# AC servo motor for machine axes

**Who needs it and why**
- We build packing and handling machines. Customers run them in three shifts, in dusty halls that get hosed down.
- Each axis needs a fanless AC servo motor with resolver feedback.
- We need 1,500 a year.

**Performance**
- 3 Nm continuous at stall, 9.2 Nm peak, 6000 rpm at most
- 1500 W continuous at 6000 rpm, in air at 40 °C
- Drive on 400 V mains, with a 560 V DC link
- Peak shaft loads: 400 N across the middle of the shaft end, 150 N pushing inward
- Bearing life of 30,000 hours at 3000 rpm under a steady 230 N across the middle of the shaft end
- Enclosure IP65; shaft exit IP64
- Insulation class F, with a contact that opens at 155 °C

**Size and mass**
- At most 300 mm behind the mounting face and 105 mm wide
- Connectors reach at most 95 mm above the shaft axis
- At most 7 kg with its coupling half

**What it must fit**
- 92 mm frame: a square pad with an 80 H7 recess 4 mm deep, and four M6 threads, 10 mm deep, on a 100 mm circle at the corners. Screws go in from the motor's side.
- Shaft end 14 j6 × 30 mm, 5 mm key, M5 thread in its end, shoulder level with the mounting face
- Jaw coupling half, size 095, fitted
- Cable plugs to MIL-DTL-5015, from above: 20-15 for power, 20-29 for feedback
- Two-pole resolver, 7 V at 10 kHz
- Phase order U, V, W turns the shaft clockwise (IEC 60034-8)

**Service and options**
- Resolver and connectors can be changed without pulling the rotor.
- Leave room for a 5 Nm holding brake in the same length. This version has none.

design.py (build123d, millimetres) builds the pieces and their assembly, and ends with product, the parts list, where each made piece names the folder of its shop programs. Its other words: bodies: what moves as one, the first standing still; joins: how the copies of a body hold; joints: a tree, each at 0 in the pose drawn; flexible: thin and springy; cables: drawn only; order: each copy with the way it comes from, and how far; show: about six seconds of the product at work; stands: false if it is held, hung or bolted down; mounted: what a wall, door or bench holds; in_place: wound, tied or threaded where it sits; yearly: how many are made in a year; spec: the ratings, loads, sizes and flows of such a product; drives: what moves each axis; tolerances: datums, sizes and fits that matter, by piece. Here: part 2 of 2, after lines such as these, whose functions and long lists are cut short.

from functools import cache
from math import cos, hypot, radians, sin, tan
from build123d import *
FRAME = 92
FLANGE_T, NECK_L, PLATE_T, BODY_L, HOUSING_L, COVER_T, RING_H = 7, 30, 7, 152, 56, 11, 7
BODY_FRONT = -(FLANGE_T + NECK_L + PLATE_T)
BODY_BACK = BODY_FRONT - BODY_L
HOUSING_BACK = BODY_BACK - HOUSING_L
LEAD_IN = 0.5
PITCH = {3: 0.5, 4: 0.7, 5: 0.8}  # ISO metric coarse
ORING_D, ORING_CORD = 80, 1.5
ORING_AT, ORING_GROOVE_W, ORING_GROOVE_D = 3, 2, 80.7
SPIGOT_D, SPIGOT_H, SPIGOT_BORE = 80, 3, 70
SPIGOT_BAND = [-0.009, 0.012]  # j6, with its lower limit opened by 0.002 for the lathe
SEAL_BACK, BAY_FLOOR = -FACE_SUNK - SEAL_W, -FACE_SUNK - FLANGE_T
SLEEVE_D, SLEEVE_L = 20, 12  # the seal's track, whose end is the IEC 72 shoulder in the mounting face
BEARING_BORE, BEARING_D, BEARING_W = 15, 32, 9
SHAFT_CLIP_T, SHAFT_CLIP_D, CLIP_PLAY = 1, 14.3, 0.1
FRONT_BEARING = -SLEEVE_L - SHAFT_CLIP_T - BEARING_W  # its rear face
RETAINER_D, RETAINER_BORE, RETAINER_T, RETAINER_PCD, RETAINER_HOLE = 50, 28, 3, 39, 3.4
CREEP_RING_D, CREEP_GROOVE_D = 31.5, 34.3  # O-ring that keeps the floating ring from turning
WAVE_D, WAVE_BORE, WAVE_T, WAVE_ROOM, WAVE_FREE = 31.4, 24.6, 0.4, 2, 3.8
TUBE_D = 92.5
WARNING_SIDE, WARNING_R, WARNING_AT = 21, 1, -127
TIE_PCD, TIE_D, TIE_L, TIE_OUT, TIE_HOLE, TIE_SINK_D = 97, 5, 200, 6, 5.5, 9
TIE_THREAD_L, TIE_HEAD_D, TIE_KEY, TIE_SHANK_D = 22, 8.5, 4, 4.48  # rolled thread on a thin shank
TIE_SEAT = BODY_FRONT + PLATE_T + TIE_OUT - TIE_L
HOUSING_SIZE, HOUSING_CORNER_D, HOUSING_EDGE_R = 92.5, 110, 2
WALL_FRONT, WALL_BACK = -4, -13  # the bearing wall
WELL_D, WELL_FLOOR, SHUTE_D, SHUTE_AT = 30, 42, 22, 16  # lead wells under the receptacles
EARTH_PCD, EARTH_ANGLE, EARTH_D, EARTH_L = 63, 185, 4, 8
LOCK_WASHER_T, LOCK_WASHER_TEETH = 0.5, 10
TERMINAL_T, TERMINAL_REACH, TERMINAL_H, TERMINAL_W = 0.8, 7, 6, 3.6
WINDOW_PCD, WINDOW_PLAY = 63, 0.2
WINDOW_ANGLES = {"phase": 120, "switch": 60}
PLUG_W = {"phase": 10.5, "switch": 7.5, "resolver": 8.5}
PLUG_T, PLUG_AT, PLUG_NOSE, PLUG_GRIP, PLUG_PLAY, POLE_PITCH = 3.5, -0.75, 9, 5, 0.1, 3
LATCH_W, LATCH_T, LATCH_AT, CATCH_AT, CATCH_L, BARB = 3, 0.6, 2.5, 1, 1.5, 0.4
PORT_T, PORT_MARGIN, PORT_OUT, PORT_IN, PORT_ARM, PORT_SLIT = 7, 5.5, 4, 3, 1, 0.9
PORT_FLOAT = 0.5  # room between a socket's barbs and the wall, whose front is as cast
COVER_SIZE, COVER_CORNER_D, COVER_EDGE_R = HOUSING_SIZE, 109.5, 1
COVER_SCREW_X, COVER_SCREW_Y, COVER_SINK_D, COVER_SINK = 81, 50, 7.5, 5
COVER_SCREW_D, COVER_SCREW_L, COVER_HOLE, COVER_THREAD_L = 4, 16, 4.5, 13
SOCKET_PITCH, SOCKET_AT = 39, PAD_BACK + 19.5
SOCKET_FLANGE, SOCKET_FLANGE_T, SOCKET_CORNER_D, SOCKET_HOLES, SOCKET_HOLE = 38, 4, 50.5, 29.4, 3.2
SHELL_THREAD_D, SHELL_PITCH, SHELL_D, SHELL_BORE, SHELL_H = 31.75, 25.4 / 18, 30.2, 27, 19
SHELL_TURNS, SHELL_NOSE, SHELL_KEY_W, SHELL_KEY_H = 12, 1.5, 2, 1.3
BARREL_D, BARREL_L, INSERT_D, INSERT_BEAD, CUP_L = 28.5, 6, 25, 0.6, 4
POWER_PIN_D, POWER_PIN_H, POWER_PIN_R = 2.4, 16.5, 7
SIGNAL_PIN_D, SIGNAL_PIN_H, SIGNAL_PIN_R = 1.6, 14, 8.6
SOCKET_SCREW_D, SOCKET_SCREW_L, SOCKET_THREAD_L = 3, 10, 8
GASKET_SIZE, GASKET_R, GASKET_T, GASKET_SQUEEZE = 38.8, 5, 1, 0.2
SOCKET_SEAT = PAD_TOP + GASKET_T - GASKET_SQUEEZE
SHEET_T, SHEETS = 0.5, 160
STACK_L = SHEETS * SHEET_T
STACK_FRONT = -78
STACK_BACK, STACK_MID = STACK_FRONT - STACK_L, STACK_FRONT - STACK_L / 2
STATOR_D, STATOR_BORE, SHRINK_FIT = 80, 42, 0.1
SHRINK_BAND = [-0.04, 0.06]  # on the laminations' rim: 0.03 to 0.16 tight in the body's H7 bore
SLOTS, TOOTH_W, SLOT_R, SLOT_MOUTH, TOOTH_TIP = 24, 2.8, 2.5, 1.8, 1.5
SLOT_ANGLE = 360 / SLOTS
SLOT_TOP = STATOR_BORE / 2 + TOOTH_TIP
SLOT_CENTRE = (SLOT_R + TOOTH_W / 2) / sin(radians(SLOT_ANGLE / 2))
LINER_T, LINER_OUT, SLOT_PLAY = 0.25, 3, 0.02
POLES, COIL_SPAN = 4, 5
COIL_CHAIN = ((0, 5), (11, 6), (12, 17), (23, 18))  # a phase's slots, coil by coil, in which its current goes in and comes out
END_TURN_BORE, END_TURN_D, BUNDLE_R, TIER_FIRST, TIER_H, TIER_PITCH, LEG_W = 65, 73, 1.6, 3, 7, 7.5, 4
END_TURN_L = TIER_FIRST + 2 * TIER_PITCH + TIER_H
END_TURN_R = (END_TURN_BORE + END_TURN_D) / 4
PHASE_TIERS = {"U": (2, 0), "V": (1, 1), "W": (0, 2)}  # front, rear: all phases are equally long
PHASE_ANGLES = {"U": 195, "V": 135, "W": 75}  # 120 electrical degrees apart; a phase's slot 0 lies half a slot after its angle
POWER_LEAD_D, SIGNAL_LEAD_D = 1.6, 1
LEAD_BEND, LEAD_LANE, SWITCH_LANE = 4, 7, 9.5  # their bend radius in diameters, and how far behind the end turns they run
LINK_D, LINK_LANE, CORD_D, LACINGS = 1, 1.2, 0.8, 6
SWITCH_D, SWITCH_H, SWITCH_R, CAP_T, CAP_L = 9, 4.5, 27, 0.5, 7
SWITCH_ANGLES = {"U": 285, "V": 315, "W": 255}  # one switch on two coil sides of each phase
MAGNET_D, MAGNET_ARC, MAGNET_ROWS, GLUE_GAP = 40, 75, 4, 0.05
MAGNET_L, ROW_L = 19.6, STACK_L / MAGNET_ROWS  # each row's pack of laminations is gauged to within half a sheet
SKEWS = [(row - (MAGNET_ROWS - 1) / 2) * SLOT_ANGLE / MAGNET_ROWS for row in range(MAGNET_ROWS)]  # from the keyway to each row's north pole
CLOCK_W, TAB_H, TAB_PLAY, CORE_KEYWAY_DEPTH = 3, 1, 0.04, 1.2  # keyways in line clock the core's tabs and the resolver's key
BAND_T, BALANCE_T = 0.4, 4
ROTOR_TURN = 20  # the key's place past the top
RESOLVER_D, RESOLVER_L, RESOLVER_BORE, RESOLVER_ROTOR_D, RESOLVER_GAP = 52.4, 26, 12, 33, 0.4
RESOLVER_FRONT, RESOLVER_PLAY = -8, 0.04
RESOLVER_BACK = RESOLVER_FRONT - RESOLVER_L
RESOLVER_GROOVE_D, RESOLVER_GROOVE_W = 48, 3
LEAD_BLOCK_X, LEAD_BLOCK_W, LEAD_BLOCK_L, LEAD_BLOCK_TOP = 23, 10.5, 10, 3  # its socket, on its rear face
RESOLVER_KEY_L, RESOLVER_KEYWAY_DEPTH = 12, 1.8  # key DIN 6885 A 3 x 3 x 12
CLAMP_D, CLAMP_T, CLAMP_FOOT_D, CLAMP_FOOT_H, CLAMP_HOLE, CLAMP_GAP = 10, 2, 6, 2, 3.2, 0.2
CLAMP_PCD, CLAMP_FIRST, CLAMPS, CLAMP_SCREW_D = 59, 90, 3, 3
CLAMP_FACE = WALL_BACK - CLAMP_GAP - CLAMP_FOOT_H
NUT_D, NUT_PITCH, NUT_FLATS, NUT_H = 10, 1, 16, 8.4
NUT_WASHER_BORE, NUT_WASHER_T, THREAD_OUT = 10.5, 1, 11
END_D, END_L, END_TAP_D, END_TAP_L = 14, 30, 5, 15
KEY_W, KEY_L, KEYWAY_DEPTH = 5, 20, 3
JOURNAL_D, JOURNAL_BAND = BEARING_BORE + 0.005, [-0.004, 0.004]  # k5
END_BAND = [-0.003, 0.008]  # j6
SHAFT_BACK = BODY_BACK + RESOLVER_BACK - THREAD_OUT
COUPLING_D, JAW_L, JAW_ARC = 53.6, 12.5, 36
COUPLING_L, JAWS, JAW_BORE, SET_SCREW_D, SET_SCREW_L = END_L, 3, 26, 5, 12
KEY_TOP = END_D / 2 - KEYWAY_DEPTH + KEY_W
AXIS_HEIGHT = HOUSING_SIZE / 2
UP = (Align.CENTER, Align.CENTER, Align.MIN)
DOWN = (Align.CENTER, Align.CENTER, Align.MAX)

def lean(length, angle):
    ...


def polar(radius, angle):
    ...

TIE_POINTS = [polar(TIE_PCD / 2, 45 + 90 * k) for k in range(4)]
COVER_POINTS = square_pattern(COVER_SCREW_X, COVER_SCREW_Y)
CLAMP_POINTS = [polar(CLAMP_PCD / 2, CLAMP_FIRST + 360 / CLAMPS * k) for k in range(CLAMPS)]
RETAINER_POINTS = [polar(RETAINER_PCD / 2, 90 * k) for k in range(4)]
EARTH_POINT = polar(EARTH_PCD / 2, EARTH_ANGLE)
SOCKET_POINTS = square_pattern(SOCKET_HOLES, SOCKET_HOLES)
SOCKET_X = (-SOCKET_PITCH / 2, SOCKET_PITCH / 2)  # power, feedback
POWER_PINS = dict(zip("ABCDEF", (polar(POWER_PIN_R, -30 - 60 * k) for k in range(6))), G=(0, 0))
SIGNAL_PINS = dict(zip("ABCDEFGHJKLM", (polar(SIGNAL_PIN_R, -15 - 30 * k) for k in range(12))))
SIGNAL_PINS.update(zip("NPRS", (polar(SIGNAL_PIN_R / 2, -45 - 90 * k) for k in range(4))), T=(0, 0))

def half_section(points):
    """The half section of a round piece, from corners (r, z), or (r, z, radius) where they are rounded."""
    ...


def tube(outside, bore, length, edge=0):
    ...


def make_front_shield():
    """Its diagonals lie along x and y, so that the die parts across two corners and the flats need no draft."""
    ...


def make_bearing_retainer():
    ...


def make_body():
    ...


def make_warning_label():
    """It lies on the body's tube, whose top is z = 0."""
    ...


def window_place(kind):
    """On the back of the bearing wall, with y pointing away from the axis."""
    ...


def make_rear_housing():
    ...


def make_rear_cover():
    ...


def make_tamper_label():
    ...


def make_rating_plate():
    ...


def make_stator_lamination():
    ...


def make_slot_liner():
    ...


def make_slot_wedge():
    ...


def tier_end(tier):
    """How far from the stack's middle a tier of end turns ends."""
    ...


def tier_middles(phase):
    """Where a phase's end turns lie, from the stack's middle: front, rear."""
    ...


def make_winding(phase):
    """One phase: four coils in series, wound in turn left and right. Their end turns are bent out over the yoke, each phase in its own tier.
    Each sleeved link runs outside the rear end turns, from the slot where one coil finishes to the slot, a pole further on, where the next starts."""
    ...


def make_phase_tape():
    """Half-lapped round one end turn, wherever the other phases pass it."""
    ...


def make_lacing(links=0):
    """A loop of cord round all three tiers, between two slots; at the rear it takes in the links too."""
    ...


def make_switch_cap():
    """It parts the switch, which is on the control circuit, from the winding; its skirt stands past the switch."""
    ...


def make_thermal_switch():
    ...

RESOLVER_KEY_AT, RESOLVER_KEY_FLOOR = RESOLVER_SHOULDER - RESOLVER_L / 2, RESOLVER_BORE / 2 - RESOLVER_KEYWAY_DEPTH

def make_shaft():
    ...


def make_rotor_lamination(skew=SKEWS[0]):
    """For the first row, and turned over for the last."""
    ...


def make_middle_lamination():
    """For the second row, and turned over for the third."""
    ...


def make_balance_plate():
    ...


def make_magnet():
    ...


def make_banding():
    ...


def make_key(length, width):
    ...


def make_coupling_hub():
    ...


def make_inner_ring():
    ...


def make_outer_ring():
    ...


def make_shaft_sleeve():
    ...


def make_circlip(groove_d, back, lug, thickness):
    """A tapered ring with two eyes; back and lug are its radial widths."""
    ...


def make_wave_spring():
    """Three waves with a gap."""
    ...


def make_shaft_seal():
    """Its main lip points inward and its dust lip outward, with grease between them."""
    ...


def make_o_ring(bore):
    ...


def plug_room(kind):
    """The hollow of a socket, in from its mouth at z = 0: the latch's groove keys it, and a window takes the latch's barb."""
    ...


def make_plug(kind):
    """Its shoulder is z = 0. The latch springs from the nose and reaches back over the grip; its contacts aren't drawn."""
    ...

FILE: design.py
def make_wall_socket(kind):
    """The back of the wall is z = 0. Its flange lies on the front of the wall, and a sprung arm at each end hooks behind it."""
    width, wall = PLUG_W[kind] + PORT_MARGIN, WALL_FRONT - WALL_BACK
    reach = BARB + WINDOW_PLAY / 2
    with BuildPart() as socket:
        with BuildSketch(Plane.XY.offset(-PORT_OUT)):
            SlotOverall(width, PORT_T)
        extrude(amount=PORT_OUT + wall)
        with BuildSketch(Plane.XY.offset(wall)):
            SlotOverall(width + 2 * PORT_ARM, PORT_T)
        extrude(amount=PORT_IN)
        with PolarLocations(0, 2), Locations((width / 2 - PORT_ARM, 0, -PORT_OUT)):
            Box(PORT_SLIT, PORT_T, PORT_OUT + wall, align=(Align.MAX, Align.CENTER, Align.MIN), mode=Mode.SUBTRACT)
        with BuildSketch(Plane.XZ):
            with Locations((width / 2, 0)):
                Polygon((-LEAD_IN, -PORT_FLOAT), (-LEAD_IN, -PORT_OUT), (reach, -PORT_FLOAT - LEAD_IN), (reach, -PORT_FLOAT), align=None)
            mirror(about=Plane.YZ)
        extrude(amount=LATCH_W / 2, both=True)
        # The barbs are rounded like the window's ends
        with BuildSketch(Plane.XY.offset(-PORT_OUT)):
            Rectangle(2 * width, 2 * PORT_T)
            SlotOverall(width + 2 * reach, PORT_T + WINDOW_PLAY, mode=Mode.SUBTRACT)
        extrude(amount=PORT_OUT, mode=Mode.SUBTRACT)
        with Locations((0, 0, -PORT_OUT)):
            add(plug_room(kind), mode=Mode.SUBTRACT)
    return socket.part


# The mouth of the resolver's socket looks up, with the latch toward the cover
RESOLVER_MOUTH = Plane((LEAD_BLOCK_X, LEAD_BLOCK_TOP, -RESOLVER_L - PORT_T / 2), x_dir=(-1, 0, 0), z_dir=(0, -1, 0)).location


def make_resolver_stator():
    r, bore, groove = RESOLVER_D / 2, RESOLVER_ROTOR_D / 2 + RESOLVER_GAP, CLAMP_FACE - RESOLVER_FRONT
    with BuildPart() as stator:
        revolve(half_section([
            (bore, 0), (r - LEAD_IN, 0), (r, -LEAD_IN), (r, groove), (RESOLVER_GROOVE_D / 2, groove),
            (RESOLVER_GROOVE_D / 2, groove - RESOLVER_GROOVE_W), (r, groove - RESOLVER_GROOVE_W),
            (r, LEAD_IN - RESOLVER_L), (r - LEAD_IN, -RESOLVER_L), (bore, -RESOLVER_L),
        ]), Axis.Z)
        with Locations(RESOLVER_MOUTH):
            Box(LEAD_BLOCK_W, PORT_T, LEAD_BLOCK_L, align=UP)
            add(plug_room("resolver"), mode=Mode.SUBTRACT)
    return stator.part


def make_resolver_rotor():
    """Its keyway marks its electrical zero."""
    with BuildPart() as rotor:
        add(tube(RESOLVER_ROTOR_D, RESOLVER_BORE, RESOLVER_L, LEAD_IN))
        Box(CLOCK_W + 0.02, RESOLVER_KEY_FLOOR + CLOCK_W + 0.2, RESOLVER_L, align=(Align.CENTER, Align.MIN, Align.MIN), mode=Mode.SUBTRACT)
    return rotor.part


def make_resolver_clamp():
    """Its foot stands just clear of the wall, so that the screw draws the rim onto the resolver."""
    with BuildPart() as clamp:
        Cylinder(CLAMP_D / 2, CLAMP_T, align=DOWN)
        Cylinder(CLAMP_FOOT_D / 2, CLAMP_FOOT_H, align=UP)
        Hole(CLAMP_HOLE / 2)
    return clamp.part


def make_earth_terminal():
    """A ring terminal with its crimp barrel bent up."""
    with BuildPart() as terminal:
        with BuildSketch():
            Circle(EARTH_D)
            Rectangle(TERMINAL_REACH, TERMINAL_W - TERMINAL_T, align=(Align.MIN, Align.CENTER))
            Circle(EARTH_D / 2 + 0.15, mode=Mode.SUBTRACT)
        extrude(amount=TERMINAL_T)
        with Locations((TERMINAL_REACH, 0, 0)):
            Cylinder(TERMINAL_W / 2, TERMINAL_H, align=UP)
    return terminal.part


def make_lock_washer():
    with BuildPart() as washer:
        with BuildSketch():
            Circle(EARTH_D)
            Circle(EARTH_D / 2 + 0.15, mode=Mode.SUBTRACT)
            with PolarLocations(EARTH_D, LOCK_WASHER_TEETH):
                Circle(0.7, mode=Mode.SUBTRACT)
        extrude(amount=LOCK_WASHER_T)
    return washer.part


@cache
def make_receptacle_shell():
    """The flange's underside is z = 0, and the key lies on +x."""
    top, r, crest = SOCKET_FLANGE_T + SHELL_H, SHELL_D / 2, SHELL_THREAD_D / 2
    start = top - LEAD_IN - 0.1 - (SHELL_TURNS + 1) * SHELL_PITCH
    with BuildPart() as turn:
        with BuildLine():
            Helix(SHELL_PITCH, SHELL_PITCH, r)
        with BuildSketch(Plane.XZ):
            Polygon((r - 0.1, 0.05), (crest, SHELL_PITCH / 2 - 0.09), (crest, SHELL_PITCH / 2 + 0.09), (r - 0.1, SHELL_PITCH - 0.05), align=None)
        sweep(is_frenet=True)
    with BuildPart() as shell:
        revolve(half_section([
            (INSERT_D / 2, -BARREL_L), (BARREL_D / 2 - LEAD_IN, -BARREL_L), (BARREL_D / 2, LEAD_IN - BARREL_L), (BARREL_D / 2, 0), (r, 0),
            (r, top, LEAD_IN), (SHELL_BORE / 2 + 0.3, top), (SHELL_BORE / 2, top - 0.3), (SHELL_BORE / 2, SOCKET_FLANGE_T), (INSERT_D / 2, SOCKET_FLANGE_T),
        ]), Axis.Z)
        with Locations([Pos(0, 0, start + k * SHELL_PITCH) * Rot(0, 0, 45) for k in range(SHELL_TURNS)]):
            add(turn.part)
        with BuildSketch():
            Rectangle(SOCKET_FLANGE, SOCKET_FLANGE)
            Circle(SOCKET_CORNER_D / 2, mode=Mode.INTERSECT)
            Circle(INSERT_D / 2, mode=Mode.SUBTRACT)
            with Locations(SOCKET_POINTS):
                Circle(SOCKET_HOLE / 2, mode=Mode.SUBTRACT)
        extrude(amount=SOCKET_FLANGE_T)
        Cylinder(INSERT_D / 2 + INSERT_BEAD, SOCKET_FLANGE_T, mode=Mode.SUBTRACT)
        with Locations((SHELL_BORE / 2 - SHELL_KEY_H, 0, SOCKET_FLANGE_T)):
            Box(SHELL_KEY_H + LEAD_IN, SHELL_KEY_W, SHELL_H - SHELL_NOSE, align=(Align.MIN, Align.CENTER, Align.MIN))
    return shell.part


def make_insert(pins, pin_d):
    with BuildPart() as insert:
        with BuildSketch(Plane.XY.offset(-BARREL_L)):
            Circle(INSERT_D / 2)
            with Locations(list(pins.values())):
                Circle(pin_d / 2, mode=Mode.SUBTRACT)
        extrude(amount=BARREL_L + SOCKET_FLANGE_T)
        with Locations((0, 0, -SOCKET_FLANGE_T / 2)):
            add(tube(INSERT_D + 2 * INSERT_BEAD, INSERT_D - 1, SOCKET_FLANGE_T))
    return insert.part


def make_pin(d, height):
    """A round-nosed contact with a collar before the insert and a solder cup behind it."""
    top, cup = SOCKET_FLANGE_T + height, -BARREL_L - CUP_L
    with BuildPart() as pin:
        revolve(half_section([(0, cup), (d * 0.7, cup), (d * 0.7, -BARREL_L), (d / 2, -BARREL_L), (d / 2, top, d * 0.45), (0, top)]), Axis.Z)
        with Locations((0, 0, SOCKET_FLANGE_T)):
            Cylinder(d * 0.7, LEAD_IN, align=UP)
    return pin.part


def make_receptacle_gasket():
    with BuildPart() as gasket:
        with BuildSketch():
            RectangleRounded(GASKET_SIZE, GASKET_SIZE, GASKET_R)
            Circle(WELL_D / 2, mode=Mode.SUBTRACT)
            with Locations(SOCKET_POINTS):
                Circle(SOCKET_HOLE / 2, mode=Mode.SUBTRACT)
        extrude(amount=GASKET_T)
    return gasket.part


# ---------------------------------------------------------------- screws

def shank(d, length):
    return [(0, -length), (d * 0.38, -length), (d / 2, d * 0.12 - length), (d / 2, 0)]


def make_cap_screw(d, stem, head_d, key):
    with BuildPart() as screw:
        revolve(half_section([*stem, (head_d / 2, 0), (head_d / 2, d * 0.9), (head_d * 0.45, d), (0, d)]), Axis.Z)
        with BuildSketch(Plane.XY.offset(d)):
            RegularPolygon(key / 2, 6, major_radius=False)
        extrude(amount=-d * 0.55, mode=Mode.SUBTRACT)
    return screw.part


def make_tie_bolt():
    stem = [*shank(TIE_D, TIE_L)[:-1], (TIE_D / 2, TIE_THREAD_L - TIE_L), (TIE_SHANK_D / 2, TIE_THREAD_L - TIE_L), (TIE_SHANK_D / 2, 0)]
    return make_cap_screw(TIE_D, stem, TIE_HEAD_D, TIE_KEY)


def make_pan_screw(d, length, head_d, head_h):
    with BuildPart() as screw:
        revolve(half_section([*shank(d, length), (head_d / 2, 0), (head_d / 2, head_h, head_h * 0.55), (0, head_h)]), Axis.Z)
        for angle in (0, 90):
            with BuildSketch(Plane.XZ.rotated((0, 0, angle))):
                Polygon((-d * 0.52, head_h), (-d * 0.15, head_h * 0.3), (d * 0.15, head_h * 0.3), (d * 0.52, head_h), align=None)
            extrude(amount=d * 0.12, both=True, mode=Mode.SUBTRACT)
    return screw.part


def make_set_screw():
    with BuildPart() as screw:
        revolve(half_section([*shank(SET_SCREW_D, SET_SCREW_L), (0, 0)]), Axis.Z)
        with BuildSketch():
            RegularPolygon(SET_SCREW_D / 4, 6, major_radius=False)
        extrude(amount=-SET_SCREW_D * 0.78, mode=Mode.SUBTRACT)
    return screw.part


def make_nut_washer():
    """A serrated conical washer, pressed flat."""
    return tube(NUT_FLATS, NUT_WASHER_BORE, NUT_WASHER_T)


def make_resolver_nut():
    flats, corner = NUT_FLATS / 2, NUT_FLATS / 2 / cos(radians(30))
    with BuildPart() as nut:
        with BuildSketch():
            RegularPolygon(flats, 6, major_radius=False)
        extrude(amount=NUT_H)
        revolve(half_section([(NUT_D / 2, 0), (flats, 0), (corner + 0.01, 1), (corner + 0.01, NUT_H - 1), (flats, NUT_H), (NUT_D / 2, NUT_H)]), Axis.Z, mode=Mode.INTERSECT)
    return nut.part


# ---------------------------------------------------------------- assembly

def on_axis(x, turn=0):
    return Pos(x, 0, AXIS_HEIGHT) * Plane.YZ.location * Rot(0, 0, turn)


def from_behind(x, point):
    """The place of a screw that goes in from the rear."""
    return on_axis(x) * Pos(*point) * Rot(180, 0, 0)


def slot_place(k):
    return on_axis(STACK_MID, (k + 0.5) * SLOT_ANGLE)


def magnet_angle(row, pole):
    return ROTOR_TURN + 90 + SKEWS[row] + 360 / POLES * pole


def magnet_place(row, pole):
    return on_axis(STACK_FRONT - (row + 0.5) * ROW_L, magnet_angle(row, pole) - MAGNET_ARC / 2)


def row_places(*rows):
    """The places of these rows' laminations; those of the rear half are turned over."""
    sheets = [k for k in range(SHEETS) if k * MAGNET_ROWS // SHEETS in rows]
    return [on_axis(STACK_FRONT - (k + 0.5) * SHEET_T, ROTOR_TURN) * Rot(0, 180 * (k >= SHEETS / 2), 0) * Pos(0, 0, -SHEET_T / 2) for k in sheets]


def cap_place(phase):
    return on_axis(STACK_MID - tier_end(PHASE_TIERS[phase][1]) - SLOT_PLAY, SWITCH_ANGLES[phase]) * Pos(SWITCH_R, 0)


POWER_SOCKET, SIGNAL_SOCKET = SOCKETS = [Pos(BODY_BACK + SOCKET_AT, y, AXIS_HEIGHT + SOCKET_SEAT) for y in SOCKET_X]
PORTS = {kind: on_axis(BODY_BACK) * window_place(kind) for kind in WINDOW_ANGLES}
MOUTHS = {**{kind: place * Pos(0, 0, -PORT_OUT) for kind, place in PORTS.items()}, "resolver": on_axis(BODY_BACK + RESOLVER_FRONT) * RESOLVER_MOUTH}
LACING_X = [STACK_MID + way * (STACK_L + TIER_FIRST + END_TURN_L) / 2 for way in (1, -1)]

if __name__ == "__main__":
    stator_sheet, rotor_sheet, middle_sheet = make_stator_lamination(), make_rotor_lamination(), make_middle_lamination()
    liner, wedge, tape, lacing, rear_lacing = make_slot_liner(), make_slot_wedge(), make_phase_tape(), make_lacing(), make_lacing(LINK_D + SLOT_PLAY)
    magnet, balance_plate, o_ring, switch, switch_cap = make_magnet(), make_balance_plate(), make_o_ring(ORING_D), make_thermal_switch(), make_switch_cap()
    inner_ring, outer_ring, clamp, gasket = make_inner_ring(), make_outer_ring(), make_resolver_clamp(), make_receptacle_gasket()
    power_pin, signal_pin = make_pin(POWER_PIN_D, POWER_PIN_H), make_pin(SIGNAL_PIN_D, SIGNAL_PIN_H)
    tie_bolt, cover_screw = make_tie_bolt(), make_cap_screw(COVER_SCREW_D, shank(COVER_SCREW_D, COVER_SCREW_L), 7, 3)
    small_screw = make_pan_screw(SOCKET_SCREW_D, SOCKET_SCREW_L, 5.6, 2.4)
    assembly = Compound(children=[
        on_axis(0, 45) * make_front_shield(),  # Front shield-1
        on_axis(BODY_BACK) * make_body(),  # Body-1
        on_axis(BODY_BACK) * make_rear_housing(),  # Rear housing-1
        on_axis(HOUSING_BACK) * make_rear_cover(),  # Rear cover-1
        *[on_axis(x) * o_ring for x in (BODY_FRONT - ORING_AT, BODY_BACK + ORING_AT, HOUSING_BACK + ORING_AT)],  # O-ring
        *[from_behind(TIE_SEAT, p) * tie_bolt for p in TIE_POINTS],  # Tie bolt
        *[from_behind(HOUSING_BACK - COVER_T + COVER_SINK, p) * cover_screw for p in COVER_POINTS],  # Cover screw
        *[on_axis(STACK_FRONT - (k + 1) * SHEET_T) * stator_sheet for k in range(SHEETS)],  # Stator lamination
        *[slot_place(k) * liner for k in range(SLOTS)],  # Slot liner
        *[slot_place(k) * wedge for k in range(SLOTS)],  # Slot wedge
        on_axis(STACK_MID, PHASE_ANGLES["U"]) * make_winding("U"),  # Winding U-1
        on_axis(STACK_MID, PHASE_ANGLES["V"]) * make_winding("V"),  # Winding V-1
        on_axis(STACK_MID, PHASE_ANGLES["W"]) * make_winding("W"),  # Winding W-1
        *[on_axis(STACK_MID + z, angle + 360 / POLES * k) * tape for phase, angle in PHASE_ANGLES.items() for z in tier_middles(phase) for k in range(POLES)],  # Phase tape
        *[on_axis(LACING_X[0], 360 / LACINGS * k) * Pos(END_TURN_R, 0) * lacing for k in range(LACINGS)],  # Lacing
        *[on_axis(LACING_X[1], 360 / LACINGS * k) * Pos(END_TURN_R, 0) * rear_lacing for k in range(LACINGS)],  # Rear lacing
        *[cap_place(phase) * switch_cap for phase in SWITCH_ANGLES],  # Switch cap
        *[cap_place(phase) * Pos(0, 0, -CAP_T) * switch for phase in SWITCH_ANGLES],  # Thermal switch
        on_axis(0, ROTOR_TURN) * make_shaft(),  # Shaft-1
        *[place * rotor_sheet for place in row_places(0, 3)],  # Rotor lamination
        *[place * middle_sheet for place in row_places(1, 2)],  # Middle lamination
        *[on_axis(x) * balance_plate for x in (STACK_FRONT, STACK_BACK - BALANCE_T)],  # Balance plate
        *[magnet_place(row, pole) * magnet for row in range(MAGNET_ROWS) for pole in (0, 2)],  # North magnet
        *[magnet_place(row, pole) * magnet for row in range(MAGNET_ROWS) for pole in (1, 3)],  # South magnet
        on_axis(STACK_BACK - BALANCE_T / 2) * make_banding(),  # Banding-1
        *[on_axis(x) * inner_ring for x in (FRONT_BEARING, BODY_BACK)],  # Bearing inner ring
        *[on_axis(x) * outer_ring for x in (FRONT_BEARING, BODY_BACK)],  # Bearing outer ring
        on_axis(FRONT_BEARING + BEARING_W) * make_circlip(SHAFT_CLIP_D, 2.2, 3.6, SHAFT_CLIP_T),  # Shaft circlip-1
        on_axis(-SLEEVE_L) * make_shaft_sleeve(),  # Shaft sleeve-1
        on_axis(FRONT_BEARING - RETAINER_T, 45) * make_bearing_retainer(),  # Bearing retainer-1
        *[on_axis(FRONT_BEARING - RETAINER_T, 45) * Pos(*p) * Rot(180, 0, 0) * small_screw for p in RETAINER_POINTS],  # Retainer screw
        on_axis(BODY_BACK - WAVE_ROOM / 2) * make_wave_spring(),  # Wave spring-1
        on_axis(BODY_BACK + BEARING_W / 2) * make_o_ring(CREEP_RING_D),  # Bearing O-ring-1
        on_axis(SEAL_BACK) * make_shaft_seal(),  # Shaft seal-1
        on_axis(END_L / 2, ROTOR_TURN) * Pos(0, KEY_TOP - KEY_W) * make_key(KEY_L, KEY_W),  # Key-1
        on_axis(RESOLVER_KEY_AT, ROTOR_TURN) * Pos(0, RESOLVER_KEY_FLOOR) * make_key(RESOLVER_KEY_L, CLOCK_W),  # Resolver key-1
        on_axis(0, ROTOR_TURN) * make_coupling_hub(),  # Coupling hub-1
        on_axis(END_L / 2, ROTOR_TURN) * Pos(0, KEY_TOP + SET_SCREW_L) * Rot(-90, 0, 0) * make_set_screw(),  # Set screw-1
        on_axis(BODY_BACK + RESOLVER_FRONT) * make_resolver_stator(),  # Resolver stator-1
        on_axis(BODY_BACK + RESOLVER_BACK, ROTOR_TURN) * make_resolver_rotor(),  # Resolver rotor-1
        on_axis(BODY_BACK + RESOLVER_BACK - NUT_WASHER_T) * make_nut_washer(),  # Nut washer-1
        on_axis(BODY_BACK + RESOLVER_BACK - NUT_WASHER_T - NUT_H) * make_resolver_nut(),  # Resolver nut-1
        *[on_axis(BODY_BACK + CLAMP_FACE) * Pos(*p) * clamp for p in CLAMP_POINTS],  # Resolver clamp
        *[from_behind(BODY_BACK + CLAMP_FACE - CLAMP_T, p) * small_screw for p in CLAMP_POINTS],  # Clamp screw
        PORTS["phase"] * make_wall_socket("phase"),  # Phase socket-1
        PORTS["switch"] * make_wall_socket("switch"),  # Switch socket-1
        MOUTHS["phase"] * make_plug("phase"),  # Phase plug-1
        MOUTHS["switch"] * make_plug("switch"),  # Switch plug-1
        MOUTHS["resolver"] * make_plug("resolver"),  # Resolver plug-1
        from_behind(BODY_BACK + WALL_BACK, EARTH_POINT) * Rot(0, 0, -90) * make_earth_terminal(),  # Earth terminal-1
        from_behind(BODY_BACK + WALL_BACK - TERMINAL_T, EARTH_POINT) * make_lock_washer(),  # Lock washer-1
        from_behind(BODY_BACK + WALL_BACK - TERMINAL_T - LOCK_WASHER_T, EARTH_POINT) * make_pan_screw(EARTH_D, EARTH_L, 8, 3.1),  # Earth screw-1
        *[place * Pos(0, 0, GASKET_SQUEEZE / 2 - GASKET_T) * gasket for place in SOCKETS],  # Receptacle gasket
        POWER_SOCKET * make_receptacle_shell(),  # Power shell-1
        POWER_SOCKET * make_insert(POWER_PINS, POWER_PIN_D),  # Power insert-1
        *[POWER_SOCKET * Pos(*p) * power_pin for p in POWER_PINS.values()],  # Power pin
        SIGNAL_SOCKET * make_receptacle_shell(),  # Feedback shell-1

        SIGNAL_SOCKET * make_insert(SIGNAL_PINS, SIGNAL_PIN_D),  # Feedback insert-1
        *[SIGNAL_SOCKET * Pos(*p) * signal_pin for p in SIGNAL_PINS.values()],  # Feedback pin
        *[place * Pos(*p, SOCKET_FLANGE_T) * small_screw for place in SOCKETS for p in SOCKET_POINTS],  # Receptacle screw
        Pos(HOUSING_BACK, 0, AXIS_HEIGHT + COVER_SIZE / 2) * Rot(0, 0, 90) * make_tamper_label(),  # Tamper label-1
        Pos(WARNING_AT, 0, AXIS_HEIGHT + TUBE_D / 2) * make_warning_label(),  # Warning label-1
        Pos(BODY_BACK - HOUSING_L / 2, HOUSING_SIZE / 2, AXIS_HEIGHT) * Rot(-90, 0, 90) * make_rating_plate(),  # Rating plate-1
    ])


def copies(piece, count):
    return [f"{piece}-{k + 1}" for k in range(count)]


def point(x, y, z):
    """A point by its place along the axis and beside and above it."""
    return [x, y, AXIS_HEIGHT + z]


def winding_in(slot):
    return next(f"Winding {phase}-1" for phase, angle in PHASE_ANGLES.items() if (slot - round(angle / SLOT_ANGLE)) % (SLOTS // POLES) in (0, COIL_SPAN))


def lead(d, colour, *corners):
    """A lead that runs straight from corner to corner, and rounds each of them."""
    corners, radius = [Vector(corner) for corner in corners], LEAD_BEND * d
    ways = [(b - a).normalized() for a, b in zip(corners, corners[1:])]
    stations = [(corners[0], ways[0])]
    for corner, into, out in zip(corners[1:], ways, ways[1:]):
        half = into.get_angle(out) / 2
        crown = corner + (out - into).normalized() * lean(radius, half) * tan(radians(half / 2))
        stations += [(corner - into * lean(radius, half), into), (crown, (into + out).normalized()), (corner + out * lean(radius, half), out)]
    return {"d": d, "finish": f"{colour} plastic", "through": [["frame", list(place), list(way)] for place, way in [*stations, (corners[-1], ways[-1])]]}


def slot_angle(phase, slot):
    return PHASE_ANGLES[phase] + (slot + 0.5) * SLOT_ANGLE


def round_the_axis(behind, radius, *angles):
    """Corners of a lead that runs round the axis, so far behind the end turns."""
    return [point(STACK_BACK - END_TURN_L - behind, *polar(radius, angle)) for angle in angles]


def out_of(x, radius, angle, behind):
    """Corners of a lead that runs rearward from x to so far behind the end turns."""
    return [point(x, *polar(radius, angle)), *round_the_axis(behind, radius, angle)]


def out_of_slot(phase, slot, radius, behind=LEAD_LANE):
    return out_of(STACK_MID - tier_end(PHASE_TIERS[phase][1]), radius, slot_angle(phase, slot), behind)


def out_of_switch(phase, side):
    return out_of(cap_place(phase).position.X - CAP_T - SWITCH_H, SWITCH_R, SWITCH_ANGLES[phase] + 3 * side, SWITCH_LANE)


def at_pole(place, across, z, row=0):
    return list((place * Pos(across, PLUG_AT + row, z)).position)


def into_socket(kind, pole, behind=LEAD_LANE):
    x, y, z = at_pole(PORTS[kind], pole * POLE_PITCH, WALL_FRONT - WALL_BACK + PORT_IN)
    return [[STACK_BACK - END_TURN_L - behind, y, z], [x, y, z]]


def into_cup(k, pin):
    return [point(BODY_BACK + SOCKET_AT + pin[0], SOCKET_X[k] + pin[1], SOCKET_SEAT - BARREL_L - CUP_L - below) for below in (CUP_L, 0)]


def pigtail(d, colour, kind, pole, k, pin, loop=5):
    """A lead from a plug in the bearing wall, which turns so far behind it and goes up its shute to a receptacle."""
    grip = [at_pole(MOUTHS[kind], pole * POLE_PITCH, -PLUG_GRIP - out) for out in (0, loop)]
    return lead(d, colour, *grip, *into_cup(k, pin))


def resolver_lead(k, colour, pin):
    grip = [at_pole(MOUTHS["resolver"], (k // 2 - 1) * POLE_PITCH, -PLUG_GRIP - out, (k % 2 - 0.5) * PLUG_T / 2) for out in (0, 9)]
    return lead(SIGNAL_LEAD_D, colour, *grip, Vector(grip[1]) + Vector(3, -5, 15), *into_cup(1, SIGNAL_PINS[pin]))


def phase_lead(phase, *between, splay=0):
    pole, _, colour, _ = PHASE_POLES[phase]
    return lead(POWER_LEAD_D, colour, *out_of_slot(phase, COIL_CHAIN[0][0], SLOT_CENTRE, LEAD_LANE - splay), *between, *into_socket("phase", pole, LEAD_LANE + splay))


def star_link(phase, radius):
    """A link from the finish of U or W to the finish of V."""
    finish = COIL_CHAIN[-1][1]
    crown = round_the_axis(LEAD_LANE, radius, (slot_angle(phase, finish) + slot_angle("V", finish)) / 2)
    return lead(SIGNAL_LEAD_D, "white", *out_of_slot(phase, finish, radius), *crown, *out_of_slot("V", finish, radius)[::-1])


def switch_link(first, second):
    return lead(SIGNAL_LEAD_D, "white", *out_of_switch(first, 1), *out_of_switch(second, -1)[::-1])


def switch_lead(phase, side, radius, *angles):
    return lead(SIGNAL_LEAD_D, "white", *out_of_switch(phase, side), *round_the_axis(SWITCH_LANE, radius, *angles), *into_socket("switch", side / 2, SWITCH_LANE))


def tape_under(end, k):
    """The tape of the outermost tier under a lacing, at the front (0) or the rear (1)."""
    n, phase = next((n, phase) for n, phase in enumerate(PHASE_TIERS) if PHASE_TIERS[phase][end] == 2)
    return TAPES[(2 * n + end) * POLES + int((360 / LACINGS * k - PHASE_ANGLES[phase]) % 360 * POLES // 360)]


def one_by_one(names, way, travel):
    return [{"put": [name], "from": way, "travel": travel} for name in names]


def female(d, start, end):
    return {"male": False, "d": d, "pitch": PITCH[d], "from": start, "to": end}


FRONT, REAR, ABOVE, KEY_WAY = [1, 0, 0], [-1, 0, 0], [0, 0, 1], [0, *polar(1, 90 + ROTOR_TURN)]
STATOR_SHEETS, END_SHEETS = copies("Stator lamination", SHEETS), copies("Rotor lamination", SHEETS // 2)
ROTOR_SHEETS = [*END_SHEETS[:SHEETS // 4], *copies("Middle lamination", SHEETS // 2), *END_SHEETS[SHEETS // 4:]]
TAPES, CAPS, SWITCHES = copies("Phase tape", 6 * POLES), copies("Switch cap", 3), copies("Thermal switch", 3)
PHASE_POLES = {"U": (0, "A", "red", 12), "V": (-1, "B", "yellow", 10), "W": (1, "F", "blue", 20)}  # place in the plug, power pin, colour, loop behind the plug
LINERS, WEDGES, WINDINGS = copies("Slot liner", SLOTS), copies("Slot wedge", SLOTS), [f"Winding {phase}-1" for phase in "UVW"]
MAGNETS = [(f"{'North' if pole % 2 == 0 else 'South'} magnet-{2 * row + pole // 2 + 1}", row, pole) for row in range(MAGNET_ROWS) for pole in range(POLES)]
POWER_RECEPTACLE = ["Power shell-1", "Power insert-1", *copies("Power pin", len(POWER_PINS))]
SIGNAL_RECEPTACLE = ["Feedback shell-1", "Feedback insert-1", *copies("Feedback pin", len(SIGNAL_PINS))]
BLACK, SHELL_FINISH = "#1b2026 paint", "#6b6a66 metal"
POWER_UNIT = "box receptacle MS3102A20-15P, 7 pins, 23 A 500 V"
SIGNAL_UNIT = "box receptacle MS3102A20-29P, 17 pins, 13 A 500 V"
BEARING_UNIT = "BEARING 6002-2Z, clearance C3, polyurea grease for 160 C"
RESOLVER_UNIT = "frameless resolver, size 21, two poles, 7 V 10 kHz"
# The phases are wound by the maker; only their wire is bought
WIRE = {"bought": "enamelled copper wire 0.67, class H, 53 m: a winding of 160 turns, 2.6 ohm, 530 V", "material": "copper", "finish": "copper", "grams": 166}
# The magnets come oriented but unmagnetised, and are magnetised on the banded rotor
MAGNET = {"material": "NdFeB", "finish": "nickel", "grams": 10.5}
CORD = {"bought": "polyester lacing cord 0.8, class F", "material": "cord", "finish": "#e6dcc0 plastic", "grams": 0.05}
CONNECTOR = {"material": "PA6-GF30 V0", "finish": "#e8e4d4 plastic"}

product = {
    "name": "Brushless AC servo motor, 92 mm frame, 3 Nm, with resolver",
    "yearly": 1500,
    "pieces": {
        # The three castings are machined as cast. The shield's thread for each tie bolt carries 1.8 kN cold and 4.9 kN hot, and strips at 10 kN
        "Front shield": {"folder": "front_shield", "material": "aluminium A356", "finish": BLACK,
                         "threads": [female(TIE_D, [*polar(TIE_PCD / 2, 90 * k), BODY_FRONT], [*polar(TIE_PCD / 2, 90 * k), BODY_FRONT + PLATE_T]) for k in range(4)]},
        "Body": {"folder": "body", "material": "aluminium 6063-T6", "finish": BLACK},
        "Rear housing": {"folder": "rear_housing", "material": "aluminium A356", "finish": BLACK},
        "Rear cover": {"folder": "rear_cover", "material": "aluminium A356", "finish": BLACK},
        "Shaft": {"folder": "shaft", "material": "steel C45", "finish": "steel"},
        "Stator lamination": {"folder": "stator_lamination", "material": "electrical steel M400-50A", "finish": "steel"},
        "Rotor lamination": {"folder": "rotor_lamination", "material": "electrical steel M400-50A", "finish": "steel"},
        "Middle lamination": {"folder": "middle_lamination", "material": "electrical steel M400-50A", "finish": "steel"},
        "Bearing retainer": {"folder": "bearing_retainer", "material": "structural steel S355", "finish": "zinc steel"},
        "Balance plate": {"folder": "balance_plate", "material": "aluminium 6061-T6", "finish": "aluminium"},
        # Liners and wedges are calendered aramid paper (220 C), which outlasts the winding's 150 C and the switches' 155 C
        "Slot liner": {"folder": "slot_liner", "material": "aramid paper", "finish": "#f0ead8 plastic"},
        "Slot wedge": {"folder": "slot_wedge", "material": "aramid paper", "finish": "#f0ead8 plastic"},
        "Resolver clamp": {"folder": "resolver_clamp", "material": "stainless steel 303", "finish": "stainless steel"},
        "Tie bolt": {"folder": "tie_bolt", "material": "bolt steel 23MnB4", "finish": "blackened steel",
                     "threads": [{"male": True, "d": TIE_D, "pitch": PITCH[TIE_D], "from": [0, 0, TIE_THREAD_L - TIE_L], "to": [0, 0, -TIE_L]}]},
        "Receptacle gasket": {"folder": "receptacle_gasket", "material": "rubber NBR", "finish": "black rubber"},
        "Tamper label": {"folder": "tamper_label", "material": "PET", "finish": "#eadfb8 plastic"},
        "Warning label": {"folder": "warning_label", "material": "PET", "finish": "#2a3038 plastic"},  # its print is left off
        "Rating plate": {"folder": "rating_plate", "material": "aluminium 1050-H14", "finish": "aluminium"},
        "Winding U": WIRE, "Winding V": WIRE, "Winding W": WIRE,
        "Phase tape": {"bought": "glass cloth insulating tape 0.1 x 9, half lapped, class H", "material": "glass fibre", "finish": "#e6dcc0 plastic", "grams": 0.25},
        "Lacing": CORD, "Rear lacing": CORD,
        "Thermal switch": {"bought": "bimetal thermal switch, opens at 155 C, 250 V 2.5 A", "finish": "steel", "grams": 2},
        "Switch cap": {"bought": "insulating cap, three layers of polyimide and aramid, class H, reinforced insulation, tested at 4 kV", "material": "polyimide", "finish": "#c8862c plastic", "grams": 0.2},
        "North magnet": {"bought": f"arc magnet NdFeB N38UH, 40 x 34 x {MAGNET_L}, 75 degrees, north outside", **MAGNET},
        "South magnet": {"bought": f"arc magnet NdFeB N38UH, 40 x 34 x {MAGNET_L}, 75 degrees, south outside", **MAGNET},
        "Banding": {"bought": "glass banding tape with resin, class H", "material": "glass fibre", "finish": "#b9a56a plastic", "grams": 7},
        "Bearing inner ring": {"bought": BEARING_UNIT, "material": "bearing steel 100Cr6", "finish": "steel"},
        "Bearing outer ring": {"bought": BEARING_UNIT, "material": "bearing steel 100Cr6", "finish": "steel"},
        "Shaft circlip": {"bought": "circlip DIN 471 15 x 1", "material": "spring steel", "finish": "blackened steel", "flexible": True},
        "Shaft sleeve": {"bought": "seal sleeve IR 15 x 20 x 12, hardened and plunge ground", "material": "bearing steel 100Cr6", "finish": "steel"},
        "Wave spring": {"bought": f"wave spring for a 32 bore, {WAVE_FREE} high when free, 90 N at {WAVE_ROOM}", "material": "spring steel", "finish": "blackened steel", "flexible": True},
        "Shaft seal": {"bought": "rotary shaft seal DIN 3760 AS 20 x 30 x 7 FKM, with dust lip, greased", "material": "rubber FKM", "finish": "black rubber"},
        "O-ring": {"bought": "ORING 80x1.5", "material": "rubber FKM"},
        "Bearing O-ring": {"bought": "ORING 31.5x1.5", "material": "rubber FKM"},
        "Phase socket": {"bought": "keyed panel socket, 3 poles, crimped, 600 V 12.5 A rms, 150 C", **CONNECTOR, "grams": 2},
        "Phase plug": {"bought": "keyed plug with latch, 3 poles, crimped, 600 V 12.5 A rms, 150 C", **CONNECTOR, "grams": 1},
        "Switch socket": {"bought": "keyed panel socket, 2 poles, crimped, 600 V 5 A, 150 C", **CONNECTOR, "grams": 1.5},
        "Switch plug": {"bought": "keyed plug with latch, 2 poles, crimped, 600 V 5 A, 150 C", **CONNECTOR, "grams": 0.7},
        "Resolver plug": {"bought": "keyed plug with latch, 6 poles, crimped, 50 V 1 A, 150 C", **CONNECTOR, "grams": 0.8},
        "Resolver key": {"bought": "parallel key DIN 6885 A 3 x 3 x 12", "material": "steel C45", "finish": "steel"},
        "Key": {"bought": "parallel key DIN 6885 A 5 x 5 x 20", "material": "steel C45", "finish": "steel"},
        "Coupling hub": {"bought": "jaw coupling hub size 095, 30 long, bore 14 H7 with keyway, 22 Nm", "material": "aluminium", "finish": "#8f949a metal", "grams": 190,
                         "threads": [female(SET_SCREW_D, [0, COUPLING_D / 2, END_L / 2], [0, KEY_TOP, END_L / 2])]},
        "Resolver stator": {"bought": RESOLVER_UNIT, "material": "steel", "finish": "steel", "grams": 170},
        "Resolver rotor": {"bought": RESOLVER_UNIT, "material": "steel", "finish": "#a8683c metal", "grams": 80},
        "Earth terminal": {"bought": "ring terminal M4, 1 mm2", "material": "copper", "finish": "tin"},
        "Lock washer": {"bought": "toothed lock washer DIN 6797 A 4.3", "material": "spring steel", "finish": "zinc steel"},
        "Power shell": {"bought": POWER_UNIT, "material": "aluminium", "finish": SHELL_FINISH, "grams": 20},
        "Power insert": {"bought": POWER_UNIT, "material": "rubber CR", "finish": "black rubber", "grams": 6},
        "Power pin": {"bought": POWER_UNIT, "material": "brass", "finish": "#cfc4a4 metal", "grams": 1.2},
        "Feedback shell": {"bought": SIGNAL_UNIT, "material": "aluminium", "finish": SHELL_FINISH, "grams": 20},
        "Feedback insert": {"bought": SIGNAL_UNIT, "material": "rubber CR", "finish": "black rubber", "grams": 6},
        "Feedback pin": {"bought": SIGNAL_UNIT, "material": "brass", "finish": "#cfc4a4 metal", "grams": 0.5},
        # Tightened to 1.8 Nm (tie bolts, which the hot frame stretches further), 2 Nm (M4, set screw), 0.7 Nm (M3) and 8 Nm (resolver nut)
        # All threads but the earth screw's and the nut's, which have lock washers, go in with locking compound
        "Cover screw": {"bought": "ISO4762 M4x16", "finish": "blackened steel"},
        "Receptacle screw": {"bought": "ISO7045 M3x10", "finish": "blackened steel"},
        "Clamp screw": {"bought": "ISO7045 M3x10"},
        "Retainer screw": {"bought": "ISO7045 M3x10"},
        "Earth screw": {"bought": "ISO7045 M4x8"},
        "Set screw": {"bought": "ISO4026 M5x12", "finish": "blackened steel"},
        "Resolver nut": {"bought": "ISO4032 M10x1"},
        "Nut washer": {"bought": "serrated safety washer 10.5 x 16 x 1", "material": "spring steel", "finish": "blackened steel"},
    },
    "bodies": {
        "frame": ["Front shield-1"],
        "rotor": ["Shaft-1", *ROTOR_SHEETS, *copies("Balance plate", 2), *[name for name, _, _ in MAGNETS], "Banding-1", *copies("Bearing inner ring", 2),
                  "Shaft circlip-1", "Shaft sleeve-1", "Key-1", "Coupling hub-1", "Set screw-1", "Resolver key-1", "Resolver rotor-1", "Nut washer-1", "Resolver nut-1"],
    },
    "joints": [{"name": "shaft", "type": "hinge", "on": "frame", "moves": "rotor", "at": point(FRONT_BEARING, 0, 0), "axis": FRONT}],
    # Rated is the continuous stall torque, at 145 C in the winding. With speed it falls, to 2.4 Nm at 6000 rpm, where the drive weakens the field of a cold motor a little
    "drives": [{"joint": "shaft", "by": ["Winding U-1", "North magnet-1"], "rated": 3.0, "peak": 9.2, "speed": 36000, "brake": False}],
    "joins": [
        # The stator stack is welded along its four grooves
        *[[a, b, "weld"] for a, b in zip(STATOR_SHEETS, STATOR_SHEETS[1:])],
        # It is shrunk into the hot body, on retaining compound that stays firm to 175 C
        *[[sheet, "Body-1", "press"] for sheet in STATOR_SHEETS],
        # Varnish of class H bonds each liner to the whole stack, and each lacing goes round all three phases
        *[[liner, STATOR_SHEETS[SHEETS // 2], "glue"] for liner in LINERS],
        *[[pieces[k], winding_in(k), "glue"] for pieces in (LINERS, WEDGES) for k in range(SLOTS)],
        *[[tape, WINDINGS[k // (2 * POLES)], "glue"] for k, tape in enumerate(TAPES)],
        *[[f"{piece}-{k + 1}", tape_under(end, k), "tie"] for end, piece in enumerate(("Lacing", "Rear lacing")) for k in range(LACINGS)],
        *[[cap, other, "glue"] for cap, *others in zip(CAPS, WINDINGS, SWITCHES) for other in others],
        # The sleeve goes on with retaining compound, which also seals its bore
        *[[piece, "Shaft-1", "press"] for piece in ROTOR_SHEETS + copies("Balance plate", 2) + copies("Bearing inner ring", 2) + ["Shaft sleeve-1", "Key-1", "Resolver key-1"]],
        # Each magnet is glued to all the laminations under it, with epoxy for 180 C
        *[[name, ROTOR_SHEETS[(2 * row + 1) * SHEETS // (2 * MAGNET_ROWS)], "glue"] for name, row, _ in MAGNETS],
        *[["Banding-1", name, "glue"] for name in [name for name, _, _ in MAGNETS] + copies("Balance plate", 2)],
        ["Shaft circlip-1", "Shaft-1", "snap"],
        ["Bearing O-ring-1", "Bearing outer ring-2", "press"],  # it only drags on the ring, which the wave spring still slides along
        ["Shaft seal-1", "Front shield-1", "press"],
        *[[f"{kind} socket-1", other, "snap"] for kind in ("Phase", "Switch") for other in ("Rear housing-1", f"{kind} plug-1")],
        ["Resolver plug-1", "Resolver stator-1", "snap"],
        ["Warning label-1", "Body-1", "glue"],
        *[["Tamper label-1", casting, "glue"] for casting in ("Rear cover-1", "Rear housing-1")],
        ["Rating plate-1", "Rear housing-1", "glue"],
    ],
    # Supply: the drive in its own cabinet, 560 V link, 2.9 A rms, 16 A crest (11.3 rms) at peak torque, which its I2t limit ends within seconds;
    # it also holds the fuses, the stop circuit and the torque cut-off
    # Phases U, V, W: power pins A, B, F (23 A), leads of 0.75 mm2 through the phase plug, joined in a star; earth: power pin E to its own screw
    # Resolver: through its plug, feedback pins A, B excite it (7 V, 10 kHz, 50 mA); C, E return the cosine and D, F the sine of the clockwise angle
    # Thermal switches: three in series, through the switch plug to feedback pins S, T, in the drive's 24 V control circuit; their leads are double insulated
    # No brake is fitted: power pins C, D stay free
    # Leads are PTFE covered. The receptacles get their short leads and plugs on the bench, soldered and sleeved
    # The stator's leads are tied to the end turns, with 50 of slack that lies round the bearing's hub; drawn short
    "cables": [
        phase_lead("W"),
        phase_lead("V", splay=3.5),
        phase_lead("U", *round_the_axis(LEAD_LANE, END_TURN_R + 0.5, 170, 138)),
        star_link("U", SLOT_TOP + 2),
        star_link("W", SLOT_TOP + 4),
        *[pigtail(POWER_LEAD_D, colour, "phase", pole, 0, POWER_PINS[pin], loop) for pole, pin, colour, loop in PHASE_POLES.values()],
        lead(POWER_LEAD_D, "green",
             *[point(BODY_BACK + z, EARTH_POINT[0], EARTH_POINT[1] + TERMINAL_REACH) for z in (WALL_BACK - TERMINAL_H, SOCKET_AT - 13)],
             *[point(BODY_BACK + SOCKET_AT - behind, *polar(EARTH_PCD / 2, angle)) for behind, angle in ((13, 135), (6, 108))], *into_cup(0, POWER_PINS["E"])),
        switch_link("W", "U"),
        switch_link("U", "V"),
        switch_lead("V", 1, WINDOW_PCD / 2 - 1, 345, 10, 35),
        switch_lead("W", -1, END_TURN_R, 265, 295, 325, 355, 25, 52),
        *[pigtail(SIGNAL_LEAD_D, "white", "switch", pole, 1, SIGNAL_PINS[pin]) for pole, pin in ((0.5, "S"), (-0.5, "T"))],
        *[resolver_lead(k, colour, pin) for k, (pin, colour) in enumerate(zip("AFBECD", ("orange", "blue", "white", "black", "red", "yellow")))],
    ],
    "order": [
        {"group": "stator", "steps": [
            {"put": STATOR_SHEETS[:1]},
            *one_by_one(STATOR_SHEETS[1:], REAR, 5),
            {"put": LINERS, "from": REAR, "travel": STACK_L + 10},
            *[{"put": put, "in_place": "wound"} for k, winding in enumerate(WINDINGS) for put in ([winding], TAPES[2 * POLES * k:2 * POLES * (k + 1)])],
            {"put": WEDGES, "from": REAR, "travel": STACK_L + END_TURN_L + 10},
            {"put": CAPS, "from": REAR, "travel": 30},
            {"put": SWITCHES, "from": REAR, "travel": 30},
            {"put": copies("Lacing", LACINGS) + copies("Rear lacing", LACINGS), "in_place": "tied"},
        ]},
        {"group": "wound body", "steps": [
            {"put": ["Body-1"]},
            {"put": ["@stator"], "from": REAR, "travel": BODY_L},
        ]},
        # The rotor's laminations are stacked on a keyed mandrel, and pressed from it onto the shaft in one stroke
        {"group": "core", "steps": [
            {"put": ROTOR_SHEETS[:1]},
            *one_by_one(ROTOR_SHEETS[1:], REAR, 5),
        ]},
        {"group": "front end", "steps": [
            {"put": ["Front shield-1"]},
            {"put": ["Bearing inner ring-1", "Bearing outer ring-1"], "from": REAR, "travel": 45},
            {"put": ["Bearing retainer-1"], "from": REAR, "travel": 35},
            {"put": copies("Retainer screw", 4), "from": REAR, "travel": 40},
            {"put": ["O-ring-1"], "from": REAR, "travel": 10},
        ]},
        {"group": "rotor", "steps": [
            {"put": ["Shaft-1"]},
            *one_by_one(["Balance plate-1", "@core"], REAR, STACK_FRONT - SHAFT_BACK + 10),
            *[{"put": [name], "from": [0, *polar(1, magnet_angle(row, pole))], "travel": 20} for name, row, pole in MAGNETS],
            {"put": ["Balance plate-2"], "from": REAR, "travel": STACK_BACK - SHAFT_BACK + 10},
            {"put": ["Banding-1"], "in_place": "wound"},
            {"put": ["Bearing inner ring-2", "Bearing outer ring-2"], "from": REAR, "travel": 60},
            # The shaft now stands on its resolver shoulder in a tubular anvil, which clears the rear bearing. A tube through the shield's throat
            # presses the front bearing by its inner ring, and the sleeve follows on the same anvil, so that no force passes through the balls
            {"put": ["@front end"], "from": FRONT, "travel": 85},
            {"put": ["Shaft circlip-1"], "from": FRONT, "travel": 45},
            {"put": ["Shaft seal-1"], "from": FRONT, "travel": 45},
            {"put": ["Shaft sleeve-1"], "from": FRONT, "travel": 45},
            {"put": ["Resolver key-1"], "from": KEY_WAY, "travel": 15},
        ]},
        {"group": "rear end", "steps": [
            {"put": ["Rear housing-1"]},
            {"put": ["Wave spring-1"], "from": FRONT, "travel": 20},
            {"put": ["Bearing O-ring-1"], "from": FRONT, "travel": 15},
            {"put": ["O-ring-2"], "from": FRONT, "travel": 15},
            {"put": ["Phase socket-1", "Switch socket-1"], "from": FRONT, "travel": 30},
        ]},
        {"group": "cover", "steps": [
            {"put": ["Rear cover-1"]},
            {"put": ["O-ring-3"], "from": FRONT, "travel": 10},
        ]},
        {"put": ["@rotor"]},
        # In a jig, the flange is clamped and a long centre holds the shaft by its rear centre hole, while the body and then
        # the rear housing slide down four guide rods in the tie bolts' holes, so that the magnets cannot pull the rotor onto the bore
        {"put": ["@wound body"], "from": REAR, "travel": 200},
        {"put": ["@rear end"], "from": REAR, "travel": 60},
        {"put": copies("Tie bolt", 4), "from": REAR, "travel": 230},
        *one_by_one(copies("Receptacle gasket", 2), ABOVE, 10),
        {"put": POWER_RECEPTACLE, "from": ABOVE, "travel": 35},
        {"put": SIGNAL_RECEPTACLE, "from": ABOVE, "travel": 35},
        {"put": copies("Receptacle screw", 8), "from": ABOVE, "travel": 35},
        {"put": ["Phase plug-1", "Switch plug-1"], "from": REAR, "travel": 50},
        {"put": ["Earth terminal-1"], "from": REAR, "travel": 50},
        {"put": ["Lock washer-1"], "from": REAR, "travel": 50},
        {"put": ["Earth screw-1"], "from": REAR, "travel": 55},
        {"put": ["Resolver stator-1", "Resolver rotor-1"], "from": REAR, "travel": 55},
        {"put": ["Nut washer-1"], "from": REAR, "travel": 25},
        {"put": ["Resolver nut-1"], "from": REAR, "travel": 25},
        *[{"put": [f"Resolver clamp-{k + 1}"], "path": [[0, *polar(2.5, CLAMP_FIRST + 360 / CLAMPS * k)], [-50, 0, 0]]} for k in range(CLAMPS)],
        {"put": ["Resolver plug-1"], "path": [[0, 0, PLUG_NOSE + 1], [-30, 0, 0]]},
        # Phasing: 2 A from U to V hold the rotor, and the resolver's stator is trimmed until its sine is zero; then its clamps are tightened
        {"put": copies("Clamp screw", CLAMPS), "from": REAR, "travel": 55},
        {"put": ["@cover"], "from": REAR, "travel": 15},
        {"put": copies("Cover screw", 4), "from": REAR, "travel": 30},
        {"put": ["Tamper label-1", "Warning label-1"], "from": ABOVE, "travel": 45},
        {"put": ["Rating plate-1"], "from": [0, 1, 0], "travel": 10},
        {"put": ["Key-1"], "from": KEY_WAY, "travel": 20},
        {"put": ["Coupling hub-1"], "from": FRONT, "travel": 35},
        {"put": ["Set screw-1"], "from": KEY_WAY, "travel": 25},
    ],
    "show": [
        {"move": {"shaft": 90}, "seconds": 0.8},
        {"move": {"shaft": 180}, "seconds": 0.8},
        {"move": {"shaft": -180}, "seconds": 1.4},
        {"move": {"shaft": 1260}, "seconds": 2.2, "steady": True},
        {"move": {"shaft": 1440}, "seconds": 0.8},
    ],
    "tolerances": {
        "Shaft": {"features": [
            *[{"at": [JOURNAL_D / 2, 0, z], "size": JOURNAL_BAND} for z in (-SLEEVE_L / 2, FRONT_BEARING + BEARING_W / 2, BODY_BACK + BEARING_W / 2)],
            {"at": [END_D / 2, 0, END_L / 2], "size": END_BAND},
        ]},
        "Front shield": {"features": [{"at": [SPIGOT_D / 2, 0, SPIGOT_H / 2], "size": SPIGOT_BAND}]},
        "Stator lamination": {"features": [{"at": [(STATOR_D + SHRINK_FIT) / 2, 0, SHEET_T / 2], "size": SHRINK_BAND}]},
    },
    "stands": False,
    "mounted": ["Front shield-1"],
    "spec": {
        "grams": 5800 + 190,
        "size": [None, FRAME, None],
        "mates": [["Front shield-1", "PCD 100"]],
        # The 400 V feed the drive, which sets the current against the back EMF; the shaft's seal is IP64
        "volts": 400, "watts": 1500, "ip": 65,
        # Peak loads; the bearings last 30,000 hours at 3000 rpm under a steady 230 N across the shaft
        "loads": [
            {"joint": "shaft", "newton_metres": 9.2},
            {"on": "Shaft-1", "newtons": 400, "way": [0, 0, -1], "at": point(END_L / 2, 0, 0)},
            {"on": "Shaft-1", "newtons": 150, "way": REAR, "at": point(END_L, 0, 0)},
        ],
    },
}
